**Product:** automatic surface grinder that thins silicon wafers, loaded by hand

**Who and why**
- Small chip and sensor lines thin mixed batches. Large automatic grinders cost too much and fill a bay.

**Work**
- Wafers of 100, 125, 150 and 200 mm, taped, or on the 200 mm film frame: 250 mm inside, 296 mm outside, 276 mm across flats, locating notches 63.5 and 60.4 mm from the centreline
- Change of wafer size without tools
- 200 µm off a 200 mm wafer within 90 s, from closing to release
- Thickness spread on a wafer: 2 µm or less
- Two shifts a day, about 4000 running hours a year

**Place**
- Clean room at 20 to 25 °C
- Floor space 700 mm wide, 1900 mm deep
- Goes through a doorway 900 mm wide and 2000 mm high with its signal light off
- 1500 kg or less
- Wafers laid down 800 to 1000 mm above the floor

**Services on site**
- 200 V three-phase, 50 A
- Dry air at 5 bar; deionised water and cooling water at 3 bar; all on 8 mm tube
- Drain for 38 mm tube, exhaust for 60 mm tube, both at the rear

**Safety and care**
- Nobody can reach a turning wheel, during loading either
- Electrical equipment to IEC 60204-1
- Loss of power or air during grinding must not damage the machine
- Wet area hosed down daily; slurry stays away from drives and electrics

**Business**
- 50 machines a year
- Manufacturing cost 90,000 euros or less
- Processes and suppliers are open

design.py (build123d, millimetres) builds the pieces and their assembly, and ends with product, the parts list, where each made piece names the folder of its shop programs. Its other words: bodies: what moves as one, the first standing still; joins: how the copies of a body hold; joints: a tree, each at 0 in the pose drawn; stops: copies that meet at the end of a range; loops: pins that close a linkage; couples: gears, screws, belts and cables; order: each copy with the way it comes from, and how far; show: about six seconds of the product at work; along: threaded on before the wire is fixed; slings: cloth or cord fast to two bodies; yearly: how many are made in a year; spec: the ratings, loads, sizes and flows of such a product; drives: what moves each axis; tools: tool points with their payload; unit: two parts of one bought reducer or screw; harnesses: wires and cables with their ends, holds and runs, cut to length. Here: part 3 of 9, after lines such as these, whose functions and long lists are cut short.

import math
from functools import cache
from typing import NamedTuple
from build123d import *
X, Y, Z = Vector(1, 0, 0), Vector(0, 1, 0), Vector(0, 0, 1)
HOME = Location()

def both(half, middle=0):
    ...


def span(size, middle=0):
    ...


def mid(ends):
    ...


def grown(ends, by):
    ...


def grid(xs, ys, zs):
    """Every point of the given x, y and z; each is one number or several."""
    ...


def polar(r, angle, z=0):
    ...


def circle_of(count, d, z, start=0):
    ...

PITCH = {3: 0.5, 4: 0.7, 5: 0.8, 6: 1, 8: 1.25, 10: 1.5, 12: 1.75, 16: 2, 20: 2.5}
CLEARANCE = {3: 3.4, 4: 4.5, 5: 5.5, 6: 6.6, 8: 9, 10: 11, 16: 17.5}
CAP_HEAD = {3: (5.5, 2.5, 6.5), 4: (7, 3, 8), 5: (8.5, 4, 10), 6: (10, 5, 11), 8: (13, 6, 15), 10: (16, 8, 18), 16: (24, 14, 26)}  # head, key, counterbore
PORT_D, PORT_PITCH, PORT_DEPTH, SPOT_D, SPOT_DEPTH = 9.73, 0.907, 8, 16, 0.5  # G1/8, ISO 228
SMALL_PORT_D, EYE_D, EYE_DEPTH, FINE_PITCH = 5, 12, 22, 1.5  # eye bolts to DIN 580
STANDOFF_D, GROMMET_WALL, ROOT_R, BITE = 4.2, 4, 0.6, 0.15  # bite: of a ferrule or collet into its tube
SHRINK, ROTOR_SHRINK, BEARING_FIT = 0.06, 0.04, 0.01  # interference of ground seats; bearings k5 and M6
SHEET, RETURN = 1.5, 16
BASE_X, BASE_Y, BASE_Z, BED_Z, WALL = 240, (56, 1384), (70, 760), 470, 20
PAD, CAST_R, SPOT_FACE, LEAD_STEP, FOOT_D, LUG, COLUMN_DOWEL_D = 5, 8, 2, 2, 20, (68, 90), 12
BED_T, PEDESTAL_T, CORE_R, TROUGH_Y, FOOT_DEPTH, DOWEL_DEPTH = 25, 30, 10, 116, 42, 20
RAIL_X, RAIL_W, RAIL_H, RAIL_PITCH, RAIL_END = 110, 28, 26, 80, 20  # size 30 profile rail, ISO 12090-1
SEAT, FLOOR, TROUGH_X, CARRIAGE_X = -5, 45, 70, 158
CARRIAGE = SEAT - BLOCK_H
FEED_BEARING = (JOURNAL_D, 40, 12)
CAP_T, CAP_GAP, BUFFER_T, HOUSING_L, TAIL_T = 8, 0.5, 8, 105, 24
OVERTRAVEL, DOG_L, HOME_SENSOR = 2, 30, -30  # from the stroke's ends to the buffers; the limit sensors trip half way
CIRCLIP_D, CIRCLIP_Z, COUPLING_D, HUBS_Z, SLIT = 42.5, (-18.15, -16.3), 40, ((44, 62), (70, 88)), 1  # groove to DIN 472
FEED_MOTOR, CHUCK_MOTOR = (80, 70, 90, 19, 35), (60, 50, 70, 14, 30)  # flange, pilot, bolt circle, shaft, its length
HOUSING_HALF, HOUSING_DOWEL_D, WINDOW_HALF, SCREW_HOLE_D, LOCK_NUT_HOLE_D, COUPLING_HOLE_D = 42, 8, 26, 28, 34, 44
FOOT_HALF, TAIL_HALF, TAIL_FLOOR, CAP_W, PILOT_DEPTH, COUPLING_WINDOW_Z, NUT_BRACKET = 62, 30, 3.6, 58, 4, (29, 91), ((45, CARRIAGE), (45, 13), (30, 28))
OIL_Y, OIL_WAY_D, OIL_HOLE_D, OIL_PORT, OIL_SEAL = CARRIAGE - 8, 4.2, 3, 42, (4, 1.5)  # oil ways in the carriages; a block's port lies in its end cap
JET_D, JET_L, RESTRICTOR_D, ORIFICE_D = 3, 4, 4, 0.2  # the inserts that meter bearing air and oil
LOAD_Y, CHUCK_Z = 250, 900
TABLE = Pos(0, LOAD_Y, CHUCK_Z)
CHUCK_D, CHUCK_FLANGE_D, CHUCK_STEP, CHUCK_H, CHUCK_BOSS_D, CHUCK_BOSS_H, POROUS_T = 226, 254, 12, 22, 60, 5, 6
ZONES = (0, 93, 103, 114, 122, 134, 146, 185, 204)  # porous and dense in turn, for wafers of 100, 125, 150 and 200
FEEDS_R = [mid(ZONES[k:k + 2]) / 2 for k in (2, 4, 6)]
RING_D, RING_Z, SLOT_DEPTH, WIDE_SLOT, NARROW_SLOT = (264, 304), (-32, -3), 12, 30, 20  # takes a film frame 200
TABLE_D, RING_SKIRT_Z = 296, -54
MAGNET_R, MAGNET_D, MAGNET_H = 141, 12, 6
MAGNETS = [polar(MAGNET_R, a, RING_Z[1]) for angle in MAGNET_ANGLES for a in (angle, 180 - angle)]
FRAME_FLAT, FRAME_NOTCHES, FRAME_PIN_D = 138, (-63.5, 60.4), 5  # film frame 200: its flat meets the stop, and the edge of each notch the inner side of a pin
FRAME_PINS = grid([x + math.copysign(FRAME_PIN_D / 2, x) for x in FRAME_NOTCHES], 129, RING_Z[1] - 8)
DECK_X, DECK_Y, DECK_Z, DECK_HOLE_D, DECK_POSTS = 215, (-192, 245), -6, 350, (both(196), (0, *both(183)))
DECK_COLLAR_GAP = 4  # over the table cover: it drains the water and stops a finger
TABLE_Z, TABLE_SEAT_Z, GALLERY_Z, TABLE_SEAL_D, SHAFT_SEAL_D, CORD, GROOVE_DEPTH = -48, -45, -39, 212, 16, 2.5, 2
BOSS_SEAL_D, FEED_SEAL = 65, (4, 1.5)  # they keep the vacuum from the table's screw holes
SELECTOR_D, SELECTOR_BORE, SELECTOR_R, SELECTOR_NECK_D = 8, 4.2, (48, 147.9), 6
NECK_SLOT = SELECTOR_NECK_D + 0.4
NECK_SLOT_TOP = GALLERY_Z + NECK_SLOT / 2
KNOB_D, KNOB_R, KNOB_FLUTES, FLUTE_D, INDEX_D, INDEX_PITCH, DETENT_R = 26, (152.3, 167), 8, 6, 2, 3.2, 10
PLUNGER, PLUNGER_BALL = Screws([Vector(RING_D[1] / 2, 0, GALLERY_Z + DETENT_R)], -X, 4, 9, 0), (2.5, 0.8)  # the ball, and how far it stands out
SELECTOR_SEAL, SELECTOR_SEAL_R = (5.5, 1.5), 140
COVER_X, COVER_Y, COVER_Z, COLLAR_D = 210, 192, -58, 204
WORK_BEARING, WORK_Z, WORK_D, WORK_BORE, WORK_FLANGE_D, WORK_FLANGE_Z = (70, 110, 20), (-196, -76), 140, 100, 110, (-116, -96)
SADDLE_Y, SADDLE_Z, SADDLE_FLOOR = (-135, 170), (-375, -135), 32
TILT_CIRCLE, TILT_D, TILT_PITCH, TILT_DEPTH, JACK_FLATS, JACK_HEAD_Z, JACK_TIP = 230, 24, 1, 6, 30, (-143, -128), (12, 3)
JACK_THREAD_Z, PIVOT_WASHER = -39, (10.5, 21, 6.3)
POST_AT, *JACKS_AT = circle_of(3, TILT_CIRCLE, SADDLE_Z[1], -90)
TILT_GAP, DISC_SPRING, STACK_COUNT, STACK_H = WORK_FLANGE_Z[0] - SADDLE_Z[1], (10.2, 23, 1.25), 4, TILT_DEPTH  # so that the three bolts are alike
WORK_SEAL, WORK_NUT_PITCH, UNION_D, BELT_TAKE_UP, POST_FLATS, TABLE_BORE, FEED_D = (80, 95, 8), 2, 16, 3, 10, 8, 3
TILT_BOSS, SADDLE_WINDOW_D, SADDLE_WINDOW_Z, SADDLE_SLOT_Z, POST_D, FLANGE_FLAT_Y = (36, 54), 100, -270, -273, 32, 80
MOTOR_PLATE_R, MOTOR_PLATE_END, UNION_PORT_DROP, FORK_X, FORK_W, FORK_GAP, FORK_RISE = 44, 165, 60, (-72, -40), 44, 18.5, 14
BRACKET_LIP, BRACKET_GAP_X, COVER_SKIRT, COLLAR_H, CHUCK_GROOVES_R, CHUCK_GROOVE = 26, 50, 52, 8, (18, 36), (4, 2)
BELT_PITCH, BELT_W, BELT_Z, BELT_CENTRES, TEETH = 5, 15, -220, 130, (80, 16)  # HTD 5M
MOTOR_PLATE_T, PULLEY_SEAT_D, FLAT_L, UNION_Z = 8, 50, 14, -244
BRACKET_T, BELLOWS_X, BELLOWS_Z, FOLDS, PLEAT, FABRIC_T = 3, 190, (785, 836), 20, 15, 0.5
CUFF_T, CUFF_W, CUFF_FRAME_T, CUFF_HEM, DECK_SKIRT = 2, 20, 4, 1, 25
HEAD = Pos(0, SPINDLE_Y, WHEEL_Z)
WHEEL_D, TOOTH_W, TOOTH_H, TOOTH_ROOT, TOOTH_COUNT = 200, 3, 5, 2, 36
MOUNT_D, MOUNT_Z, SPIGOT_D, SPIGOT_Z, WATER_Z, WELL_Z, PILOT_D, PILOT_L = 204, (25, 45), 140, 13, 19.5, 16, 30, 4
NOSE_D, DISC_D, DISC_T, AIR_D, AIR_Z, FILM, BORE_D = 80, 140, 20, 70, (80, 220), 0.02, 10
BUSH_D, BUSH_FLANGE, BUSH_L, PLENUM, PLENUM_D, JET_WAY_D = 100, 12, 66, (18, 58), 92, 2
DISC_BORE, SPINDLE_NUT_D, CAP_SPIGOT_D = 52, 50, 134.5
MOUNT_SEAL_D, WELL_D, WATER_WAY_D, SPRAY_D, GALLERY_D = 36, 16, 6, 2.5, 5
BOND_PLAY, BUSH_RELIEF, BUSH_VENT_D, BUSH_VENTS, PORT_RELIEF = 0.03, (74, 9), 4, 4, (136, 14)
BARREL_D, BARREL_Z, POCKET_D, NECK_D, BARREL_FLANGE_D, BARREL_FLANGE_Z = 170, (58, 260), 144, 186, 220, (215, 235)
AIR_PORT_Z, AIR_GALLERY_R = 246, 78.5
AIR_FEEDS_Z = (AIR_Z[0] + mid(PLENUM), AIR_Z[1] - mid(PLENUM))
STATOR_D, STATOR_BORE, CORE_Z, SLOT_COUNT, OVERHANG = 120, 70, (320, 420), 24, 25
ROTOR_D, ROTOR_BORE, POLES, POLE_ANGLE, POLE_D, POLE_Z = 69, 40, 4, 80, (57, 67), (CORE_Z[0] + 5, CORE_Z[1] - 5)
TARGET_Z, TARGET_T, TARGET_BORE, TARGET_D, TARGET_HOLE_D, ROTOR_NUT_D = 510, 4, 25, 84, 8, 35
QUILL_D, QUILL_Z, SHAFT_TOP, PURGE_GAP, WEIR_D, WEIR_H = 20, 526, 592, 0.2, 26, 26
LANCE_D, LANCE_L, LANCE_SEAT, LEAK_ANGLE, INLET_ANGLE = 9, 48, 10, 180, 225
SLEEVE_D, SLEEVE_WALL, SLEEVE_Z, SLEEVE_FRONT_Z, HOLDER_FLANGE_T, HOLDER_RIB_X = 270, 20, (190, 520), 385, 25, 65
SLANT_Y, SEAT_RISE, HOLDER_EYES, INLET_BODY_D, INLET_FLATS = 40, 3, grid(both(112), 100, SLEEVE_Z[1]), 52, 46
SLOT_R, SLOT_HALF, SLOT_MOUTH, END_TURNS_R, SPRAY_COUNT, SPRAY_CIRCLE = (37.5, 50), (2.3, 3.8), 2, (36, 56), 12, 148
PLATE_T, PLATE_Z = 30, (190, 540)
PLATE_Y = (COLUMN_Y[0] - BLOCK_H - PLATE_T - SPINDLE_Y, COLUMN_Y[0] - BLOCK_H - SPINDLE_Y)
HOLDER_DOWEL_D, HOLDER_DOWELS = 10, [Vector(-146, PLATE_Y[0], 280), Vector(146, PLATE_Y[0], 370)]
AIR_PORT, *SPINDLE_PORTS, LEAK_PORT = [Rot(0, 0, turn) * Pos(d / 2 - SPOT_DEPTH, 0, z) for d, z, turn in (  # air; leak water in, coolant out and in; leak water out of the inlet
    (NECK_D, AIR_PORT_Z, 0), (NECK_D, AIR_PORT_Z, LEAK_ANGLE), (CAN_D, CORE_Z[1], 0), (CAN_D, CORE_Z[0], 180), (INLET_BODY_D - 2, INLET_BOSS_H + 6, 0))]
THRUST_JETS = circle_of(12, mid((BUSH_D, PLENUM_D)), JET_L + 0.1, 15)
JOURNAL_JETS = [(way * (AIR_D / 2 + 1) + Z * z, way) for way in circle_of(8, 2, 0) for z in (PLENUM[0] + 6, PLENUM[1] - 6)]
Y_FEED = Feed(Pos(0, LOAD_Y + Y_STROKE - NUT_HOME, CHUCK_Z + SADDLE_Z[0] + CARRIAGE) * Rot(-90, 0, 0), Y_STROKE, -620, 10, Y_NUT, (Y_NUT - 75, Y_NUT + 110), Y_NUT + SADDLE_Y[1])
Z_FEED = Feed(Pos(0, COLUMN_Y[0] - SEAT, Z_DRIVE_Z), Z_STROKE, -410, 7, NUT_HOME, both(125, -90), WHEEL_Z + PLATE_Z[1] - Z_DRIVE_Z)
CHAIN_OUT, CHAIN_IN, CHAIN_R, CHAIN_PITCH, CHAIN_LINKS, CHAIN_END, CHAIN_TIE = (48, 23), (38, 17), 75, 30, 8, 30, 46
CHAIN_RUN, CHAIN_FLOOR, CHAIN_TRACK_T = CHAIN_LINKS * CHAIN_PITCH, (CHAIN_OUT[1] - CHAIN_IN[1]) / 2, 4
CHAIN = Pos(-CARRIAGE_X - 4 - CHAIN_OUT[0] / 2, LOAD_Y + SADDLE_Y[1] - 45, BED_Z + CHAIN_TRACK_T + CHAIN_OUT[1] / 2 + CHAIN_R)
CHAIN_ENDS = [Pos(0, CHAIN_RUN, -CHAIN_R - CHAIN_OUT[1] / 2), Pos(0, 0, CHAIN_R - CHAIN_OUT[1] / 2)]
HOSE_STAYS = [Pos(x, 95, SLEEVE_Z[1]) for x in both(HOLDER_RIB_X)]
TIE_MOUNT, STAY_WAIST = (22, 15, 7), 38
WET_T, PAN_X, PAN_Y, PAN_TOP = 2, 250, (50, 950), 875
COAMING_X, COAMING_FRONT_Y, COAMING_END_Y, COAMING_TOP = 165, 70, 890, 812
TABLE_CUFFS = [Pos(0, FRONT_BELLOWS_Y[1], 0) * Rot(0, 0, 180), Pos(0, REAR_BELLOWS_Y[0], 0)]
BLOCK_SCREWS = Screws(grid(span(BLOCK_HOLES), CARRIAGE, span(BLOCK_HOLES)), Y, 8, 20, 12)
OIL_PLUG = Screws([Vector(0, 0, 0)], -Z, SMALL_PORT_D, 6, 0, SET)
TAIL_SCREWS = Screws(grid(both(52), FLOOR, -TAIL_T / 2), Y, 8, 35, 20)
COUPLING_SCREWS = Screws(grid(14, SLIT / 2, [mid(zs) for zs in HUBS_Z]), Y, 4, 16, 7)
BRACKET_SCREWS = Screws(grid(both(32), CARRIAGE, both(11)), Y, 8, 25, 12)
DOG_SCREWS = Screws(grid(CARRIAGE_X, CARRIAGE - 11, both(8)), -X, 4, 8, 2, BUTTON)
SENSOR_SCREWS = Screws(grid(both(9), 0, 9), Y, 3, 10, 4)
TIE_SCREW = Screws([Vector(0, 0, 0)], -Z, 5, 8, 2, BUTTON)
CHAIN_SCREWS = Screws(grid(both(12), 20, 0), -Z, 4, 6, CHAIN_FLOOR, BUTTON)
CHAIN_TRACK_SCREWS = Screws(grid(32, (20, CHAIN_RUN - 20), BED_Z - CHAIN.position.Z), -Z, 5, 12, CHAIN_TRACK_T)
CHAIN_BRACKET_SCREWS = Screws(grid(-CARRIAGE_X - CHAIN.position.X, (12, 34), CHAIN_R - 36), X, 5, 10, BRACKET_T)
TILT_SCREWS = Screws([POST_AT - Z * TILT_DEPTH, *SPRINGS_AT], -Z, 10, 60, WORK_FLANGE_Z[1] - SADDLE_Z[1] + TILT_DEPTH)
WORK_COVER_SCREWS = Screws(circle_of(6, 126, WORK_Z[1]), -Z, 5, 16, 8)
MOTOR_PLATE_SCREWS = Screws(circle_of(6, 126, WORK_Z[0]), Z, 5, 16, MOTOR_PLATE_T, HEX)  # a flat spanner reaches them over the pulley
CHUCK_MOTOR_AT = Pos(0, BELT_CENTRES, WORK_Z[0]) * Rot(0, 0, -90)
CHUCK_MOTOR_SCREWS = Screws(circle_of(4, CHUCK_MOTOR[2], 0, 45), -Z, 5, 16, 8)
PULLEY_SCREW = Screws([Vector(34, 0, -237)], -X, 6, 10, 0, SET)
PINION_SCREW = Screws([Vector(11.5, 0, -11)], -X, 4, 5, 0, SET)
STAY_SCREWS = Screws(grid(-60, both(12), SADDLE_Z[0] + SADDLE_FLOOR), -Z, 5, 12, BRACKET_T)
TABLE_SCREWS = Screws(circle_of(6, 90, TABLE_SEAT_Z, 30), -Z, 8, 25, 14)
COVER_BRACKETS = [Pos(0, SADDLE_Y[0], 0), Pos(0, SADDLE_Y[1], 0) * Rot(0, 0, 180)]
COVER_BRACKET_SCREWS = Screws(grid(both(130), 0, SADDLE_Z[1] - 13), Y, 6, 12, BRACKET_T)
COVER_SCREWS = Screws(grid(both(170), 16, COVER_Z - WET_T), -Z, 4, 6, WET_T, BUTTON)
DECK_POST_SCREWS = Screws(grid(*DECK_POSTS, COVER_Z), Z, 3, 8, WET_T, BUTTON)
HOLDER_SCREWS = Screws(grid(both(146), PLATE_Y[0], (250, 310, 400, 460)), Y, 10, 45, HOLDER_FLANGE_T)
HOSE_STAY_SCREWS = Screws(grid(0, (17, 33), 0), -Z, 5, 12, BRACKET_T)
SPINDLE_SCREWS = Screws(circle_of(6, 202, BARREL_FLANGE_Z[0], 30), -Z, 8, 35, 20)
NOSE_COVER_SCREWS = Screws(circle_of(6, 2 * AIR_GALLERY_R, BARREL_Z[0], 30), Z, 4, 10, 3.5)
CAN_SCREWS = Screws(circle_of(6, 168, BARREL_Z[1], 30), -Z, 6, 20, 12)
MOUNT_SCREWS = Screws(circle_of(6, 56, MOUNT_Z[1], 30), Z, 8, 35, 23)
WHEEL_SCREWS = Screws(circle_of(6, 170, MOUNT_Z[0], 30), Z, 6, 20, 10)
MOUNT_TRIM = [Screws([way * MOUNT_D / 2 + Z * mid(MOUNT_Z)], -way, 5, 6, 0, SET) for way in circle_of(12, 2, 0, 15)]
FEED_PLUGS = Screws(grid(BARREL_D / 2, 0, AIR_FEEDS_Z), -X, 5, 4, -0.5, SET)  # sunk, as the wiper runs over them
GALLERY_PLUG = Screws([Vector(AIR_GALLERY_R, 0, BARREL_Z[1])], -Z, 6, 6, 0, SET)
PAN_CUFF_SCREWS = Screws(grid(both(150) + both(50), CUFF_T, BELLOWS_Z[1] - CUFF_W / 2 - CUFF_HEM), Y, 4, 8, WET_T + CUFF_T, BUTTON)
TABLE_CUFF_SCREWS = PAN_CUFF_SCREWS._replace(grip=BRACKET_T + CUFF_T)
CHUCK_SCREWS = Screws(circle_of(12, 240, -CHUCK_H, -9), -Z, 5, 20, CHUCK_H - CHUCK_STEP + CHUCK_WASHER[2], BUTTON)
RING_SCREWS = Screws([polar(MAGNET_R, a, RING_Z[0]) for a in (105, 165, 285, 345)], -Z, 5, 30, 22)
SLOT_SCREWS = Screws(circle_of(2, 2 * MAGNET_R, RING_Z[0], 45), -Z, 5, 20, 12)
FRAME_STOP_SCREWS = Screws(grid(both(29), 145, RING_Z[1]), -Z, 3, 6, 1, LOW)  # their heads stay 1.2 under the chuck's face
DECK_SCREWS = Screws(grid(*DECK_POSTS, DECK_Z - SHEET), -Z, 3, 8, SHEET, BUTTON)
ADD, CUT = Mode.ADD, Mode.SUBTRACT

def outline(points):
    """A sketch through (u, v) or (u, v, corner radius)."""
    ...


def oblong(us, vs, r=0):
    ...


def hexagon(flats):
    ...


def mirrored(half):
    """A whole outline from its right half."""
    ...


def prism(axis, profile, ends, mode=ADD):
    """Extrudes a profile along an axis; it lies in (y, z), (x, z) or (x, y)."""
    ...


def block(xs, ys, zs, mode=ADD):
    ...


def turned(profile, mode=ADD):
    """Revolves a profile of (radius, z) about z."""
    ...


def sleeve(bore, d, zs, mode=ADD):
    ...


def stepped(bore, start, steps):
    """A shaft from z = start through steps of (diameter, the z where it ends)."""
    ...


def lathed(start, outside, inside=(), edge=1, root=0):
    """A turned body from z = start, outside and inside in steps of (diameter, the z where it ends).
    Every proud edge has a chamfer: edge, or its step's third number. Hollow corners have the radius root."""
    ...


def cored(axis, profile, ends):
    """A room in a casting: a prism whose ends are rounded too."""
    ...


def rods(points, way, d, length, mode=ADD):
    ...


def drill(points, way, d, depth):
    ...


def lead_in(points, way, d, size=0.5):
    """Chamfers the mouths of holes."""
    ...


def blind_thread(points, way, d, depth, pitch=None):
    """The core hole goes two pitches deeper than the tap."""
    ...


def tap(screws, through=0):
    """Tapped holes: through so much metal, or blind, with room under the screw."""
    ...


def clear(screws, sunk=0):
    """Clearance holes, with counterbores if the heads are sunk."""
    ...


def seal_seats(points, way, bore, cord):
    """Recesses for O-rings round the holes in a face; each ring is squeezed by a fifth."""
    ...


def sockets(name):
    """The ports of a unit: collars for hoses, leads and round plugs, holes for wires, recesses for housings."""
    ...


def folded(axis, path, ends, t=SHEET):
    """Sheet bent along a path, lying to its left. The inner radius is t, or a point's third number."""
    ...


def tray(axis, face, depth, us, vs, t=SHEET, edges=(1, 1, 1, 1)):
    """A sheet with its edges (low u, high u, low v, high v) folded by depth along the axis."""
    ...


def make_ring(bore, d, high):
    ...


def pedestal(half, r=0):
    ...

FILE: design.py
def make_tail_support():
    """The bearing floats between its floor and the circlip, so that the screw can grow."""
    with BuildPart() as support:
        prism("z", pedestal(TAIL_HALF, 7), (-TAIL_T, 0))
        sleeve(0, FEED_BEARING[1], (-TAIL_T, -TAIL_FLOOR), CUT)
        sleeve(0, SCREW_HOLE_D, (-TAIL_T, 0), CUT)
        sleeve(0, CIRCLIP_D, CIRCLIP_Z, CUT)
        lead_in([Z * -TAIL_T], Z, FEED_BEARING[1])
        clear(TAIL_SCREWS)
    return support.part


def make_buffer():
    return make_ring(SCREW_HOLE_D, 39, BUFFER_T)


def make_circlip():
    with BuildPart() as circlip:
        sleeve(CIRCLIP_D - 8, CIRCLIP_D, (CIRCLIP_Z[0], CIRCLIP_Z[1] - 0.1))
        block(span(8), (-CIRCLIP_D, 0), CIRCLIP_Z, CUT)
    return circlip.part


def make_coupling():
    low, high = HUBS_Z
    with BuildPart() as coupling:
        stepped(14, low[0], [(COUPLING_D, low[1]), (COUPLING_D - 6, high[0]), (COUPLING_D, high[1])])
        sleeve(0, FEED_MOTOR[3], (high[0] - 4, high[1]), CUT)
        for zs in HUBS_Z:
            block((0, COUPLING_D), span(SLIT), zs, CUT)
        clear(COUPLING_SCREWS, sunk=14)
        tap(COUPLING_SCREWS, through=COUPLING_D / 2)
    return coupling.part


def make_sensor():
    with BuildPart() as sensor:
        block(both(13), (-4, 0), (-5, 14))
        block((0, 13), (-8, 0), both(5))
        block(both(7), (-22, -4), both(4))
        block(both(2.5), (-22, -8), both(4), CUT)
        clear(SENSOR_SCREWS)
        sockets("Position sensor")
    return sensor.part


def make_dog():
    with BuildPart() as dog:
        prism("x", oblong((CARRIAGE - 19, SEAT - 11), span(DOG_L), 2), (CARRIAGE_X, CARRIAGE_X + DOG_SCREWS.grip))
        clear(DOG_SCREWS)
    return dog.part


def carriage_holes(feed, module, thick):
    """Holes for the blocks, the nut bracket and the dog, in a carriage of that module.
    Oil runs in along the left rail, crosses over the nut, and goes on along the right rail."""
    here = module.inverse()
    clear(BLOCK_SCREWS.on(*(here * place for place in feed.block_places())), sunk=thick - BLOCK_SCREWS.grip)
    clear(BRACKET_SCREWS.on(here * feed.at(feed.nut)), sunk=thick - BRACKET_SCREWS.grip)
    tap(DOG_SCREWS.on(here * feed.at(feed.nut)))
    along = feed.end - feed.blocks[0] - OIL_PORT
    for mouth, length in zip(feed.oil_mouths(), (along, along, CARRIAGE_X + RAIL_X)):
        with Locations(here * mouth):
            drill(OIL_PLUG.at, -Z, OIL_WAY_D, length + 3)
            tap(OIL_PLUG, through=8)
    with Locations(here * feed.place):
        blind_thread(feed.oil_points(), -Y, RESTRICTOR_D, JET_L + 1)


# Holds for cables and hoses


def chain_band(wide, high, mode):
    """The lower run and the bend."""
    with BuildSketch() as bend:
        Circle(CHAIN_R + high / 2)
        Circle(CHAIN_R - high / 2, mode=CUT)
        split(bisect_by=Plane.YZ, keep=Keep.BOTTOM)
    prism("x", bend.sketch, span(wide), mode)
    block(span(wide), (0, CHAIN_RUN), span(high, -CHAIN_R), mode)


def make_chain():
    """Each link has two cheeks on pins, and a bar across them inside and outside."""
    pins = [Pos(0, k * CHAIN_PITCH, -CHAIN_R) for k in range(CHAIN_LINKS)] + [Rot(-k * 180 / CHAIN_LINKS, 0, 0) * Pos(0, 0, -CHAIN_R) for k in range(1, CHAIN_LINKS)]
    with BuildPart() as chain:
        chain_band(*CHAIN_OUT, ADD)
        chain_band(*CHAIN_IN, CUT)
        with Locations(*pins):
            Box(CHAIN_IN[0], 0.6 * CHAIN_PITCH, CHAIN_OUT[1] + 4, mode=CUT)
            for side in (-1, 1):
                block(span(CHAIN_OUT[0]), span(3), span(8, side * CHAIN_OUT[1] / 2), CUT)
                drill([X * side * CHAIN_OUT[0] / 2], X * -side, 7, 1)
    return chain.part


def make_chain_end():
    """The lines are tied to the neck of its tongue."""
    with BuildPart() as end:
        prism("x", [(0, 0), (CHAIN_END, 0), (CHAIN_END, 8), (12, CHAIN_OUT[1], 4), (0, CHAIN_OUT[1])], span(CHAIN_OUT[0]))
        block(span(CHAIN_IN[0]), (0, CHAIN_END), (CHAIN_FLOOR, CHAIN_OUT[1]), CUT)
        prism("z", mirrored([(7, CHAIN_END), (7, CHAIN_TIE + 4), (11, CHAIN_TIE + 4, 1), (11, CHAIN_TIE + 9, 2)]), (0, CHAIN_FLOOR))
        clear(CHAIN_SCREWS)
    return end.part


def make_chain_track():
    """The chain's lower run lies down on it."""
    half, (first, second) = CHAIN_OUT[0] / 2, CHAIN_TRACK_SCREWS.at
    ears = [p for at in (first, second) for p in ((half, at.Y - 9, 3), (at.X + 8, at.Y - 9, 6), (at.X + 8, at.Y + 9, 6), (half, at.Y + 9, 3))]
    with BuildPart() as track:
        prism("z", [(-half, -20, 3), (half, -20, 3), *ears, (half, CHAIN_RUN + CHAIN_END, 3), (-half, CHAIN_RUN + CHAIN_END, 3)], (first.Z, first.Z + CHAIN_TRACK_T))
        clear(CHAIN_TRACK_SCREWS)
        tap(CHAIN_SCREWS.on(CHAIN_ENDS[0]), through=CHAIN_TRACK_T)
    return track.part


def make_chain_bracket():
    wall, seat = CHAIN_BRACKET_SCREWS.at[0], CHAIN_ENDS[1].position.Z
    with BuildPart() as bracket:
        folded("y", [(wall.X, wall.Z - 10), (wall.X, seat), (-CHAIN_OUT[0] / 2, seat)], (2, CHAIN_TIE - 4), BRACKET_T)
        clear(CHAIN_BRACKET_SCREWS)
        tap(CHAIN_SCREWS.on(CHAIN_ENDS[1]), through=BRACKET_T)
    return bracket.part


def make_hose_stay():
    """The hoses are tied to its waist, where their loop to the column begins."""
    with BuildPart() as stay:
        folded("x", [(0, 50), (0, 0), (42, 0)], span(WALL), BRACKET_T)
        for x in span(WALL):
            prism("y", oblong(span(8, x), span(8, STAY_WAIST), 1.5), (0, BRACKET_T), CUT)
        clear(HOSE_STAY_SCREWS)
    return stay.part


def make_tie_mount():
    """The lines lie along y in its saddle; the tie passes under it."""
    wide, long, high = TIE_MOUNT
    with BuildPart() as mount:
        prism("y", mirrored([(wide / 2, 0), (wide / 2, high, 1), (wide / 2 - 3, high), (4, high - 1.5)]), span(long))
        block(span(wide), span(5), (TIE_SCREW.grip, high - 2.5), CUT)
        drill([Z * TIE_SCREW.grip], Z, 10.5, high)
        clear(TIE_SCREW)
    return mount.part


def make_earth_stud():
    """Its serrated flange bites through the paint; the lug lies between flange and nut."""
    with BuildPart() as stud:
        lathed(TIE_SCREW.grip - TIE_SCREW.length, [(TIE_SCREW.d, 0), (12, 3), (TIE_SCREW.d, 11)], edge=0.5)
        prism("z", hexagon(8), (4.5, 8.5))
    return stud.part


# Table


def saddle_casting():
    """A closed box. The work spindle and its motor go in through a slot in top and rear wall; a boss takes the fixed post.
    Tilt jacks, belt and vacuum union are reached through the windows in its sides."""
    floor, (front, rear), top = SADDLE_Z[0] + SADDLE_FLOOR, SADDLE_Y, SADDLE_Z[1]
    with BuildPart() as casting:
        prism("z", oblong(both(CARRIAGE_X), SADDLE_Y, 4), SADDLE_Z)
        cored("z", oblong(both(CARRIAGE_X - WALL), (front + WALL, rear - WALL), CORE_R), (floor, top - SADDLE_FLOOR))
        rods([POST_AT], -Z, *TILT_BOSS)
        drill([(-CARRIAGE_X, JACKS_AT[0].Y, SADDLE_WINDOW_Z)], X, SADDLE_WINDOW_D, 2 * CARRIAGE_X)
        with BuildSketch(Plane.XY.offset(top)):
            with Locations((0, rear / 2)):
                SlotCenterToCenter(rear, WORK_D + 10, rotation=90)
        extrude(amount=SADDLE_SLOT_Z - top, mode=CUT)
    return casting.part


def make_saddle():
    over_blocks = [(p.X, p.Y, SADDLE_Z[1]) for p in BLOCK_SCREWS.on(*(TABLE.inverse() * place for place in Y_FEED.block_places())).at]
    with BuildPart() as saddle:
        add(saddle_casting())
        drill([POST_AT], -Z, TILT_D, TILT_DEPTH)
        lead_in([POST_AT], -Z, TILT_SCREWS.d, (TILT_D + 1 - TILT_SCREWS.d) / 2)  # one countersink opens both the seat and the thread
        drill(JACKS_AT, -Z, TILT_D, SADDLE_FLOOR)
        drill(over_blocks, -Z, CAP_HEAD[BLOCK_SCREWS.d][2], SADDLE_Z[1] - SADDLE_Z[0] - SADDLE_FLOOR)  # for the counterbore and the key
        tap(TILT_SCREWS)
        tap(STAY_SCREWS)
        tap(CHAIN_BRACKET_SCREWS.on(TABLE.inverse() * CHAIN))
        for place in COVER_BRACKETS:
            tap(COVER_BRACKET_SCREWS.on(place))
        carriage_holes(Y_FEED, TABLE, SADDLE_FLOOR)
    return saddle.part


def make_fixed_post():
    top = TILT_DEPTH + TILT_GAP - PIVOT_WASHER[2]
    with BuildPart() as post:
        lathed(0.5, [(TILT_D - 0.04, TILT_DEPTH, 1), (POST_D, top)], [(CLEARANCE[10], top, 0)], 0.5)
    return post.part


def make_pivot_washer():
    """A spherical washer in its conical seat: the work spindle rocks on it as the jacks are turned."""
    bore, d, high = PIVOT_WASHER
    with BuildPart() as washer:
        turned([(bore / 2, 0), (d / 2, 0), (d / 2, 4.2), (d / 2 - 1.5, 4.2), (d / 2, 5.5), (d / 2, high), (bore / 2, high)])
    return washer.part


def make_tilt_jack():
    """An M24 x 1 screw through the saddle's top, which lies at z = 0. It sets the chuck's tilt, by 1.6 microns over a wafer's radius for each degree.
    Its head hangs level with the windows of saddle and base, under the cage's rail, where a flat spanner reaches it."""
    (low, neck), (tip_d, tip_l) = JACK_HEAD_Z, JACK_TIP
    with BuildPart() as jack:
        lathed(low, [(TILT_D, JACK_THREAD_Z, 0.5), (TILT_D - 2, JACK_THREAD_Z + 3, 0), (TILT_D, TILT_GAP - tip_l), (tip_d, TILT_GAP)], edge=0.8)
        prism("z", hexagon(JACK_FLATS), (low, neck))
    return jack.part


def make_spring_stack():
    """Disc springs back to back. With 2 kN they hold the work spindle on a jack, and the jack's thread free of play."""
    (bore, d, t), step = DISC_SPRING, STACK_H / STACK_COUNT
    with BuildPart() as stack:
        for k in range(STACK_COUNT):
            base, rim = (d / 2, bore / 2) if k % 2 == 0 else (bore / 2, d / 2)
            land, low, high = math.copysign(0.5, rim - base), k * step, (k + 1) * step
            turned([(base, low), (base + land, low), (rim, high - t), (rim, high), (rim - land, high), (base, low + t)])
    return stack.part


def make_work_housing():
    (_, seat, wide), (low, top) = WORK_BEARING, WORK_Z
    with BuildPart() as housing:
        lathed(low, [(WORK_D, WORK_FLANGE_Z[0]), (TILT_CIRCLE + TILT_BOSS[0], WORK_FLANGE_Z[1]), (WORK_D, top)],
               [(seat - BEARING_FIT, low + wide), (WORK_BORE, top - wide, 0.5), (seat - BEARING_FIT, top)])
        block(both(WORK_D), (FLANGE_FLAT_Y, WORK_D), WORK_FLANGE_Z, CUT)  # room for the motor
        clear(TILT_SCREWS)
        tap(WORK_COVER_SCREWS)
        tap(MOTOR_PLATE_SCREWS)
    return housing.part


def seal_groove(bore, face):
    sleeve(bore - 0.8, bore + 2 * CORD + 0.8, (face - GROOVE_DEPTH, face), CUT)


def make_work_shaft():
    """From below: pulley seat, thread and relief for the lock nut, two bearing seats, the seal's track, the table's flange."""
    (bore, _, wide), (low, top) = WORK_BEARING, WORK_Z
    seat = bore + BEARING_FIT
    with BuildPart() as shaft:
        lathed(UNION_Z, [(PULLEY_SEAT_D - 0.03, BELT_Z + 10), (bore, low - 2, 1.5), (bore - 3, low + 2), (seat, low + wide + 2, 0.5), (bore - 1, top - wide - 2), (seat, top - 3, 0.5), (bore - 1, top),
                         (WORK_SEAL[0], TABLE_SEAT_Z - 18), (WORK_FLANGE_D - 0.03, TABLE_SEAT_Z, 0.6)], [(BORE_D, TABLE_SEAT_Z, 0)])
        block((PULLEY_SEAT_D / 2 - 1, PULLEY_SEAT_D), span(20), (UNION_Z, UNION_Z + FLAT_L), CUT)
        blind_thread([Z * UNION_Z], Z, UNION_D, 16, FINE_PITCH)
        seal_groove(SHAFT_SEAL_D, TABLE_SEAT_Z)
        tap(TABLE_SCREWS, through=18)
    return shaft.part


def make_work_cover():
    """Holds down the upper bearing's outer ring, and carries the seal that keeps the water from it."""
    (track, seat, wide), low = WORK_SEAL, WORK_Z[1]
    with BuildPart() as cover:
        lathed(low, [(WORK_D, low + WORK_COVER_SCREWS.grip), (seat + 13, low + wide + 4)], [(seat + 5, low + 2), (seat, low + wide + 2, 1), (track + 4, low + wide + 4)], 0.5)
        clear(WORK_COVER_SCREWS)
    return cover.part


def belt_line(large, small):
    """The outline round a circle on the chuck's axis and one on its motor's."""
    angle = math.degrees(math.asin((large - small) / BELT_CENTRES))
    a, b = polar(large, angle), polar(small, angle) + Y * BELT_CENTRES
    with BuildSketch() as sketch:
        with BuildLine():
            Line(a, b)
            ThreePointArc(b, (0, BELT_CENTRES + small), (-b.X, b.Y))
            Line((-b.X, b.Y), (-a.X, a.Y))
            ThreePointArc((-a.X, a.Y), (0, -large), a)
        make_face()
    return sketch.sketch

def make_motor_plate():
    """It slides on its slots to tension the belt."""
    zs = (WORK_Z[0] - MOTOR_PLATE_T, WORK_Z[0])
    with BuildPart() as plate:
        prism("z", belt_line(WORK_D / 2 + 2, MOTOR_PLATE_R), zs)
        block(span(WORK_D), (MOTOR_PLATE_END, MOTOR_PLATE_END + MOTOR_PLATE_R), zs, CUT)
        sleeve(0, WORK_BORE, zs, CUT)
        drill([CHUCK_MOTOR_AT.position], -Z, CHUCK_MOTOR[1], MOTOR_PLATE_T)
        lead_in([CHUCK_MOTOR_AT.position], -Z, CHUCK_MOTOR[1])
        with BuildSketch(Plane.XY.offset(zs[0])):
            with Locations(*[(p.X, p.Y) for p in MOTOR_PLATE_SCREWS.at]):
                SlotCenterToCenter(BELT_TAKE_UP, CLEARANCE[MOTOR_PLATE_SCREWS.d], rotation=90)
        extrude(amount=MOTOR_PLATE_T, mode=CUT)
        tap(CHUCK_MOTOR_SCREWS.on(CHUCK_MOTOR_AT), through=MOTOR_PLATE_T)
    return plate.part


def tip_radius(teeth):
    return teeth * BELT_PITCH / (2 * math.pi) - 0.57


def toothed_rim(teeth, z):
    sleeve(0, 2 * tip_radius(teeth), span(BELT_W + 2, z))
    drill(circle_of(teeth, 2 * tip_radius(teeth) - 1.2, z - BELT_W / 2 - 1), Z, 3.1, BELT_W + 2)


def make_chuck_pulley():
    with BuildPart() as pulley:
        toothed_rim(TEETH[0], BELT_Z)
        sleeve(0, 2 * tip_radius(TEETH[0]) + 7, (BELT_Z + BELT_W / 2 + 1, BELT_Z + 10))
        sleeve(0, 68, (UNION_Z + 1, BELT_Z))
        sleeve(0, PULLEY_SEAT_D, (UNION_Z, BELT_Z + 10), CUT)
        tap(PULLEY_SCREW, through=12)
    return pulley.part


def make_motor_pulley():
    z = BELT_Z - WORK_Z[0]
    with BuildPart() as pulley:
        toothed_rim(TEETH[1], z)
        sleeve(0, 2 * tip_radius(TEETH[1]) + 7, (z - 10, z - BELT_W / 2 - 1))
        sleeve(0, 23, (z + BELT_W / 2 + 1, -6))
        sleeve(0, CHUCK_MOTOR[3], (z - 10, 0), CUT)
        tap(PINION_SCREW, through=6)
    return pulley.part


def make_belt():
    large, small = (tip_radius(n) for n in TEETH)
    with BuildPart() as belt:
        prism("z", belt_line(large + 1.8, small + 1.8), span(BELT_W, BELT_Z))
        prism("z", belt_line(large, small), span(BELT_W, BELT_Z), CUT)
    return belt.part


def make_union_rotor():
    with BuildPart() as rotor:
        stepped(0, -40, [(20, 0), (UNION_D, 12)])
        prism("z", hexagon(24), (-10, 0))
        sleeve(0, 8, (-40, 12), CUT)
    return rotor.part


def make_union_body():
    with BuildPart() as body:
        sleeve(0, 44, (-74, -12))
        rods([Z * -UNION_PORT_DROP], -X, 18, 48)
        sleeve(0, 20.1, (-40, -12), CUT)
        sleeve(0, 8, (-64, -40), CUT)
        drill([Z * -UNION_PORT_DROP], -X, 6, 48)
        drill([(-48, 0, -UNION_PORT_DROP)], X, PORT_D, 8)
    return body.part


def make_union_stay():
    """A fork round the union's port, which keeps its body from turning."""
    floor, port = SADDLE_Z[0] + SADDLE_FLOOR, UNION_Z - UNION_PORT_DROP
    toe, heel = FORK_X
    with BuildPart() as stay:
        folded("y", [(toe, floor), (heel, floor), (heel, port + FORK_RISE)], span(FORK_W), BRACKET_T)
        drill([(heel, 0, port)], -X, FORK_GAP, BRACKET_T)
        block(FORK_X, span(FORK_GAP), (port, port + FORK_RISE), CUT)
        clear(STAY_SCREWS)
    return stay.part


def make_table():
    """Carries chuck and frame ring; a gallery leads the vacuum through the selector to the outer zones."""
    top, mouth = -CHUCK_H, Vector(TABLE_D / 2, 0, GALLERY_Z)
    with BuildPart() as table:
        lathed(TABLE_Z, [(TABLE_D - 0.1, RING_Z[0], 1), (CHUCK_FLANGE_D, top)], [(WORK_FLANGE_D, TABLE_SEAT_Z), (TABLE_BORE, top - CHUCK_BOSS_H - 0.5, 0), (CHUCK_BOSS_D, top, 1)], 0.5)
        seal_groove(TABLE_SEAL_D, top)
        seal_groove(BOSS_SEAL_D, top)
        seal_seats(grid(FEEDS_R, 0, top), -Z, *FEED_SEAL)
        drill([Z * GALLERY_Z], X, GALLERY_D, TABLE_D / 2)
        drill(grid(FEEDS_R, 0, top), -Z, FEED_D, top - GALLERY_Z)
        drill([mouth], -X, SELECTOR_D, mouth.X - SELECTOR_R[0])
        lead_in([mouth], -X, SELECTOR_D, 0.8)
        clear(TABLE_SCREWS, sunk=9)
        tap(CHUCK_SCREWS)
        for screws in (RING_SCREWS, SLOT_SCREWS):
            tap(screws, through=RING_Z[0] - TABLE_Z)
    return table.part


def make_zone_selector():
    """A hollow plug in the table's gallery; z is the table's radius. Each quarter turn shuts off one more ring of the chuck, for wafers of 200, 150, 125 and 100.
    A finger rolls its knob in the gap between frame ring and deck. The dimples on top count the open zones, and a ball clicks into one of four holes."""
    (inner, outer), (root, cord) = SELECTOR_R, SELECTOR_SEAL
    plug, groove, zones = SELECTOR_D - 0.06, span(cord + 0.5, SELECTOR_SEAL_R), len(FEEDS_R) + 1
    with BuildPart() as selector:
        lathed(inner, [(plug, groove[0]), (root, groove[1]), (plug, outer), (SELECTOR_NECK_D, KNOB_R[0]), (KNOB_D, KNOB_R[1])], edge=0.3)
        sleeve(0, SELECTOR_BORE, (inner, FEEDS_R[-1] + FEED_D), CUT)
        lead_in([Z * inner], Z, SELECTOR_BORE, 0.3)
        for turns in range(zones):
            up = polar(1, 180 + 90 * turns)
            for r in FEEDS_R[:zones - 1 - turns]:
                drill([Z * r], up, FEED_D, SELECTOR_D)
            drill([up * KNOB_D / 2 + Z * (mid(KNOB_R) + (k - (zones - turns - 1) / 2) * INDEX_PITCH) for k in range(zones - turns)], -up, INDEX_D, 1)
        drill(circle_of(zones, 2 * DETENT_R, KNOB_R[0]), Z, INDEX_D, KNOB_R[1] - KNOB_R[0])
        drill(circle_of(KNOB_FLUTES, KNOB_D + FLUTE_D / 2, KNOB_R[0], 180 / KNOB_FLUTES), Z, FLUTE_D, KNOB_R[1] - KNOB_R[0])
    return selector.part


def make_ball_plunger():
    ball, proud = PLUNGER_BALL
    with BuildPart() as plunger:
        lathed(-PLUNGER.length, [(PLUNGER.d, 0)], edge=0.4)
        with Locations(Z * (proud - ball / 2)):
            Sphere(ball / 2)
    return plunger.part


def make_chuck_frame():
    floor, bore, (wide, deep) = -POROUS_T, TABLE_BORE / 2, CHUCK_GROOVE
    with BuildPart() as frame:
        turned([(bore, -CHUCK_H - CHUCK_BOSS_H), (CHUCK_BOSS_D / 2 - 0.02, -CHUCK_H - CHUCK_BOSS_H), (CHUCK_BOSS_D / 2 - 0.02, -CHUCK_H), (CHUCK_FLANGE_D / 2, -CHUCK_H), (CHUCK_FLANGE_D / 2, -CHUCK_STEP, 1),
                (CHUCK_D / 2, -CHUCK_STEP, 1), (CHUCK_D / 2, 0, 1), (ZONES[-1] / 2, 0), (ZONES[-1] / 2, floor), (bore, floor)])
        for r in (*CHUCK_GROOVES_R, *FEEDS_R):
            sleeve(*both(wide, 2 * r), (floor - deep, floor), CUT)
        with Locations(HOME, Rot(0, 0, 90)):
            block(both(CHUCK_GROOVES_R[-1]), span(wide), (floor - deep, floor), CUT)
        drill(grid(FEEDS_R, 0, -CHUCK_H), Z, FEED_D, CHUCK_H + floor)
        clear(CHUCK_SCREWS)
    return frame.part


def make_chuck_zone(k):
    """Zone k of the chuck's face, from the middle out; the bond line comes off its outside."""
    return make_ring(ZONES[k], ZONES[k + 1] - 0.1, POROUS_T)


def make_frame_ring():
    """Its skirt centres it on the table, sheds the water, and keeps the zone selector in. It comes off when the chuck's face is dressed."""
    slot = (RING_Z[1] - SLOT_DEPTH, RING_Z[1])
    with BuildPart() as ring:
        lathed(RING_SKIRT_Z, [(RING_D[1], RING_Z[1])], [(TABLE_D, RING_Z[0], 1), (RING_D[0], RING_Z[1])], 0.5)
        block(span(RING_D[1] + 2), span(WIDE_SLOT), slot, CUT)
        prism("z", oblong(span(WIDE_SLOT), (-RING_D[1], MAGNET_R), 3.5), slot, CUT)
        with Locations(Rot(0, 0, 45), Rot(0, 0, -45)):
            block(span(RING_D[1] + 2), span(NARROW_SLOT), slot, CUT)
        drill(MAGNETS, -Z, MAGNET_D, MAGNET_H)
        drill([p - Z * 2 for p in FRAME_PINS], Z, FRAME_PIN_D, 10)
        block((0, RING_D[1]), span(NECK_SLOT), (RING_SKIRT_Z, NECK_SLOT_TOP), CUT)  # straddles the selector's neck
        clear(RING_SCREWS, sunk=7)
        clear(SLOT_SCREWS, sunk=5)
        tap(FRAME_STOP_SCREWS)
        tap(PLUNGER)
    return ring.part


def make_magnet():
    with BuildPart() as magnet:
        sleeve(0, MAGNET_D - 0.1, (-MAGNET_H, 0))
        sleeve(MAGNET_D - 3.4, MAGNET_D - 2, (-1, 0), CUT)
    return magnet.part


def make_frame_stop():
    zs, half, corner = (RING_Z[1], RING_Z[1] + FRAME_STOP_SCREWS.grip), 34, 4
    with BuildPart() as stop:
        prism("z", mirrored([(-half, RING_D[1]), (-half, FRAME_FLAT + corner), (corner - half, FRAME_FLAT)]), zs)
        sleeve(0, RING_D[1], zs, Mode.INTERSECT)
        clear(FRAME_STOP_SCREWS)
    return stop.part


def make_cover_bracket():
    """Stands on an end of the saddle, closes the bellows and carries the table cover."""
    top, low = COVER_Z - WET_T, SADDLE_Z[1] - BRACKET_LIP
    shoulder, hem = COAMING_TOP + 3 - CHUCK_Z, BELLOWS_Z[0] - CHUCK_Z
    with BuildPart() as bracket:
        folded("x", [(BRACKET_LIP, top), (-BRACKET_T, top), (-BRACKET_T, low)], both(BELLOWS_X), BRACKET_T)
        edge = [(BRACKET_GAP_X, shoulder - 5, 5), (BRACKET_GAP_X, low), (CARRIAGE_X, low), (CARRIAGE_X, shoulder), (COAMING_X + 6, shoulder), (COAMING_X + 6, hem), (BELLOWS_X, hem), (BELLOWS_X, top)]
        prism("y", mirrored(edge), (-BRACKET_T, BRACKET_LIP), Mode.INTERSECT)
        clear(COVER_BRACKET_SCREWS)
        clear(TABLE_CUFF_SCREWS.on((TABLE * COVER_BRACKETS[0]).inverse() * TABLE_CUFFS[0]))
        tap(COVER_SCREWS, through=BRACKET_T)
    return bracket.part


def make_table_cover():
    """Its skirts hang 22 below the coamings' edges, and lap over the ends of both bellows."""
    with BuildPart() as cover:
        tray("z", COVER_Z, -COVER_SKIRT, both(COVER_X), both(COVER_Y), WET_T, (1, 1, 0, 0))
        sleeve(0, COLLAR_D - 2 * WET_T, (COVER_Z - WET_T, COVER_Z), CUT)
        clear(DECK_POST_SCREWS)
        for place in COVER_BRACKETS:
            clear(COVER_SCREWS.on(place))
    return cover.part


def make_cover_collar():
    return make_ring(COLLAR_D - 2 * WET_T, COLLAR_D, COLLAR_H)


def make_deck_post():
    high = DECK_Z - SHEET - COVER_Z
    with BuildPart() as post:
        prism("z", hexagon(POST_FLATS), (0, high))
        tap(DECK_POST_SCREWS._replace(at=[Vector(0, 0, 0)]))
        tap(DECK_SCREWS._replace(at=[Z * high]))
    return post.part


def make_deck():
    with BuildPart() as deck:
        tray("z", DECK_Z, -DECK_SKIRT, both(DECK_X), DECK_Y)  # the skirt bears a leaning hand
        sleeve(0, DECK_HOLE_D, (DECK_Z - SHEET, DECK_Z), CUT)
        clear(DECK_SCREWS)
    return deck.part


def make_deck_collar():
    """Shuts the way from the gap round the frame ring, under the deck, to the wheel."""
    return make_ring(DECK_HOLE_D, DECK_HOLE_D + 2 * SHEET, DECK_Z - SHEET - COVER_Z - DECK_COLLAR_GAP)


def arch(inset, band):
    """A band over the base's opening, its legs hanging into the gutters."""
    x, (hem, z) = BELLOWS_X - inset, (BELLOWS_Z[0], BELLOWS_Z[1] - inset)
    return [(x, hem), (x, z), (-x, z), (-x, hem), (band - x, hem), (band - x, z - band), (x - band, z - band), (x - band, hem)]


def make_bellows(ys):
    """Its pleats grow shallower as it is drawn out. Each cuff is wrapped round a steel frame."""
    start, end = grown(ys, -CUFF_T - CUFF_FRAME_T)
    step = (end - start) / (2 * FOLDS)
    deep, band = math.sqrt(PLEAT ** 2 - step ** 2), FABRIC_T * PLEAT / step
    with BuildPart() as bellows:
        loft([Pos(0, start + k * step, 0) * (Plane.XZ * outline(arch(k % 2 * deep, band))) for k in range(2 * FOLDS + 1)], ruled=True)
        for y, hem in ((ys[0], (ys[0], start)), (ys[1] - CUFF_T, (end, ys[1]))):
            prism("y", arch(0, CUFF_HEM), hem)
            prism("y", arch(0, CUFF_W), (y, y + CUFF_T))
            clear(PAN_CUFF_SCREWS.on(Pos(0, y, 0))._replace(grip=CUFF_T))
    return bellows.part


def make_cuff_strip():
    """It presses the whole cuff, legs and all, against the wall."""
    with BuildPart() as strip:
        prism("y", arch(CUFF_HEM, CUFF_W - CUFF_HEM), (CUFF_T, CUFF_T + CUFF_FRAME_T))
        tap(PAN_CUFF_SCREWS, through=CUFF_FRAME_T)
    return strip.part


# Head


def make_z_plate():
    with BuildPart() as plate:
        block(both(CARRIAGE_X), PLATE_Y, PLATE_Z)
        carriage_holes(Z_FEED, HEAD, PLATE_T)
        tap(HOLDER_SCREWS, through=PLATE_T)
        drill(HOLDER_DOWELS, Y, HOLDER_DOWEL_D, PLATE_T)
        blind_thread([(0, mid(PLATE_Y), PLATE_Z[1])], -Z, EYE_D, EYE_DEPTH)
    return plate.part


def holder_casting():
    """A slant-topped sleeve with a floor for the spindle, joined to its flange by two ribs and four webs."""
    r, (low, top), flange_y = SLEEVE_D / 2, SLEEVE_Z, PLATE_Y[0] - HOLDER_FLANGE_T - SPOT_FACE
    seat, seat_r = BARREL_FLANGE_Z[0], BARREL_FLANGE_D / 2
    with BuildPart() as casting:
        sleeve(0, SLEEVE_D, SLEEVE_Z)
        prism("y", oblong(both(CARRIAGE_X), SLEEVE_Z, CAST_R), (flange_y, PLATE_Y[0]))
        for x in both(HOLDER_RIB_X):
            block(span(WALL, x), (0, flange_y), SLEEVE_Z)
        for zs in ((low, low + HOLDER_FLANGE_T), (top - HOLDER_FLANGE_T, top)):
            for side in (-1, 1):
                block((side * HOLDER_RIB_X, side * (r - 5)), (0, flange_y), zs)
        prism("x", [(-r, SLEEVE_FRONT_Z), (SLANT_Y, top), (-r, top)], both(r), CUT)
        turned([(0, low), (BARREL_D / 2, low), (BARREL_D / 2, seat), (seat_r, seat), (seat_r, seat - SEAT_RISE), (r - SLEEVE_WALL, seat - SEAT_RISE, CAST_R / 2), (r - SLEEVE_WALL, top), (0, top)], CUT)
    return casting.part


def make_holder():
    with BuildPart() as holder:
        add(holder_casting())
        drill([Z * BARREL_FLANGE_Z[0]], -Z, BARREL_D + LEAD_STEP, LEAD_STEP)
        clear(HOLDER_SCREWS, sunk=SPOT_FACE)
        drill(HOLDER_DOWELS, -Y, HOLDER_DOWEL_D, HOLDER_FLANGE_T + SPOT_FACE)
        tap(SPINDLE_SCREWS, through=BARREL_FLANGE_Z[0] - SLEEVE_Z[0])
        drill(HOLDER_EYES, -Z, EYE_D, HOLDER_FLANGE_T)
        tap(HOSE_STAY_SCREWS.on(*HOSE_STAYS))
    return holder.part


def spindle_port(place, depth=PORT_DEPTH):
    with Locations(place):
        drill([X * SPOT_DEPTH], -X, SPOT_D, SPOT_DEPTH)
        blind_thread([(0, 0, 0)], -X, PORT_D, depth, PORT_PITCH)


def make_spindle_housing():
    """Air comes in at the neck, runs down a gallery to both bushes, and leaves between them and past the discs.
    A second gallery takes the water inlet's leak water down into the chamber."""
    with BuildPart() as housing:
        lathed(BARREL_Z[0], [(BARREL_D - 0.5, SLEEVE_Z[0] - 2), (BARREL_D - 0.04, BARREL_FLANGE_Z[0]), (BARREL_FLANGE_D, BARREL_FLANGE_Z[1]), (NECK_D, BARREL_Z[1])],
               [(POCKET_D, AIR_Z[0] + BUSH_FLANGE), (BUSH_D, AIR_Z[1] - BUSH_FLANGE), (POCKET_D, BARREL_Z[1])])
        drill(GALLERY_PLUG.at, -Z, GALLERY_D, BARREL_Z[1] - AIR_FEEDS_Z[0] + 4)
        drill([polar(AIR_GALLERY_R, LEAK_ANGLE, BARREL_Z[0])], Z, GALLERY_D, AIR_PORT_Z - BARREL_Z[0] + 4)
        drill(FEED_PLUGS.at, -X, FEED_PLUGS.d - PITCH[FEED_PLUGS.d], 40)
        for place in (AIR_PORT, SPINDLE_PORTS[0]):
            spindle_port(place)
            with Locations(place):
                drill([X * SPOT_DEPTH], -X, FEED_PLUGS.d - PITCH[FEED_PLUGS.d], NECK_D / 2 - AIR_GALLERY_R)
        drill([(0, BARREL_D / 2, mid(AIR_Z))], -Y, GALLERY_D, 40)
        tap(GALLERY_PLUG, through=8)
        tap(FEED_PLUGS, through=6)
        clear(SPINDLE_SCREWS)
        tap(NOSE_COVER_SCREWS)
        tap(CAN_SCREWS)
    return housing.part


def make_air_bush():
    """z = 0 is the face of the thrust disc that floats on it. The groove feeds two rows of journal jets and a ring of thrust jets.
    The relief where journal and thrust face meet is vented through the flange, so that both films end in free air."""
    with BuildPart() as bush:
        lathed(FILM, [(DISC_D, BUSH_FLANGE), (BUSH_D - BOND_PLAY, PLENUM[0]), (PLENUM_D, PLENUM[1]), (BUSH_D - BOND_PLAY, BUSH_L)], [BUSH_RELIEF, (AIR_D, BUSH_L)], 0.5)
        for way in circle_of(BUSH_VENTS, 2, 0):
            drill([way * DISC_D / 2 + Z * BUSH_FLANGE / 2], -way, BUSH_VENT_D, (DISC_D - AIR_D) / 2)
        drill(THRUST_JETS, -Z, JET_D, JET_L + 1)
        drill(THRUST_JETS, Z, JET_WAY_D, PLENUM[0] - JET_L)
        with Locations(*[Location(Plane(p, z_dir=way)) for p, way in JOURNAL_JETS]):
            Cylinder(JET_D / 2, BUSH_D / 4, align=(Align.CENTER, Align.CENTER, Align.MIN), mode=CUT)
            Cylinder(JET_WAY_D / 2, 4, mode=CUT)
    return bush.part


def make_spindle_shaft():
    """From below: pilot and nose for the mount, thrust collar, journal, seat and thread for the loose disc, the same for the rotor, the target's seat,
    and the quill that takes the water. It turns anticlockwise as seen from above, so that each start tightens the lock nuts."""
    nose, disc_top = MOUNT_Z[1], AIR_Z[1] + DISC_T
    with BuildPart() as shaft:
        lathed(nose - PILOT_L, [(PILOT_D - 0.02, nose), (NOSE_D, AIR_Z[0] - DISC_T), (DISC_D, AIR_Z[0]), (AIR_D - 1, AIR_Z[0] + 6), (AIR_D - 2 * FILM, AIR_Z[1]),
                          (DISC_BORE - 1, AIR_Z[1] + 3), (DISC_BORE - 0.02, disc_top - 2), (SPINDLE_NUT_D - 2.4, disc_top + 2), (SPINDLE_NUT_D, disc_top + 14, 1.2), (SPINDLE_NUT_D - 2.4, CORE_Z[0]),
                          (ROTOR_BORE - 1, CORE_Z[0] + 3), (ROTOR_BORE - 0.02, CORE_Z[1] - 2), (ROTOR_NUT_D - 2.4, CORE_Z[1] + 2), (ROTOR_NUT_D, CORE_Z[1] + 14, 1.2),
                          (ROTOR_NUT_D - 2.4, TARGET_Z), (TARGET_BORE - 0.03, QUILL_Z), (QUILL_D, SHAFT_TOP, 1)],
               [(BORE_D, SHAFT_TOP, 0)], 0.5, ROOT_R)
        tap(MOUNT_SCREWS)
    return shaft.part


def make_thrust_disc():
    with BuildPart() as disc:
        lathed(0, [(DISC_D, DISC_T)], [(DISC_BORE, DISC_T)], 0.8)
    return disc.part


def make_nose_cover():
    """Spent bearing air leaves through its gap round the nose, and keeps the slurry out."""
    with BuildPart() as cover:
        lathed(BARREL_Z[0] - 8, [(BARREL_D - 0.5, BARREL_Z[0])], [(NOSE_D + 1, BARREL_Z[0])], 0.5)
        drill([polar(AIR_GALLERY_R, LEAK_ANGLE, BARREL_Z[0])], -Z, CLEARANCE[NOSE_COVER_SCREWS.d], 8)  # for the leak water
        clear(NOSE_COVER_SCREWS, sunk=4.5)
    return cover.part


def make_wheel_mount():
    top = MOUNT_Z[1]
    with BuildPart() as mount:
        lathed(SPIGOT_Z, [(SPIGOT_D - 0.03, MOUNT_Z[0]), (MOUNT_D, top)], edge=0.8, root=ROOT_R)
        sleeve(0, PILOT_D, (top - PILOT_L - 1, top), CUT)
        lead_in([Z * top], -Z, PILOT_D, 0.8)
        sleeve(0, WELL_D, (WELL_Z, top), CUT)
        seal_groove(MOUNT_SEAL_D, top)
        for way in circle_of(3, 2, 0):
            drill([Z * WATER_Z - way * SPIGOT_D / 2], way, WATER_WAY_D, SPIGOT_D)
        clear(MOUNT_SCREWS, sunk=9)
        tap(WHEEL_SCREWS, through=top - MOUNT_Z[0])
        for hole in MOUNT_TRIM:
            tap(hole)
    return mount.part


def make_wheel_body():
    """A groove in its bore catches the water; twelve holes let it out on the slope to the teeth."""
    bore, rim, top = SPIGOT_D / 2, MOUNT_D / 2, MOUNT_Z[0]
    with BuildPart() as wheel:
        turned([(bore + 0.6, top), (bore, top - 0.6), (bore, SPIGOT_Z), (WHEEL_D / 2 - 12, TOOTH_H), (rim - 0.5, TOOTH_H), (rim, TOOTH_H + 0.5), (rim, top - 0.5), (rim - 0.5, top)])
        sleeve(WHEEL_D - 2 * TOOTH_W - 0.2, WHEEL_D + 0.2, (TOOTH_H, TOOTH_H + TOOTH_ROOT), CUT)
        sleeve(0, SPIGOT_D + 12, span(WATER_WAY_D, WATER_Z), CUT)
        drill(circle_of(SPRAY_COUNT, SPRAY_CIRCLE, TOOTH_H, 180 / SPRAY_COUNT), Z, SPRAY_D, WATER_Z - TOOTH_H)
        clear(WHEEL_SCREWS, sunk=top - WHEEL_SCREWS.grip - TOOTH_H)
    return wheel.part


def make_wheel_tooth():
    with BuildPart() as tooth:
        revolve(Plane.XZ * outline(oblong((WHEEL_D / 2 - TOOTH_W, WHEEL_D / 2), (0, TOOTH_H + TOOTH_ROOT))), Axis.Z, 360 / TOOTH_COUNT - 1.5)
    return tooth.part
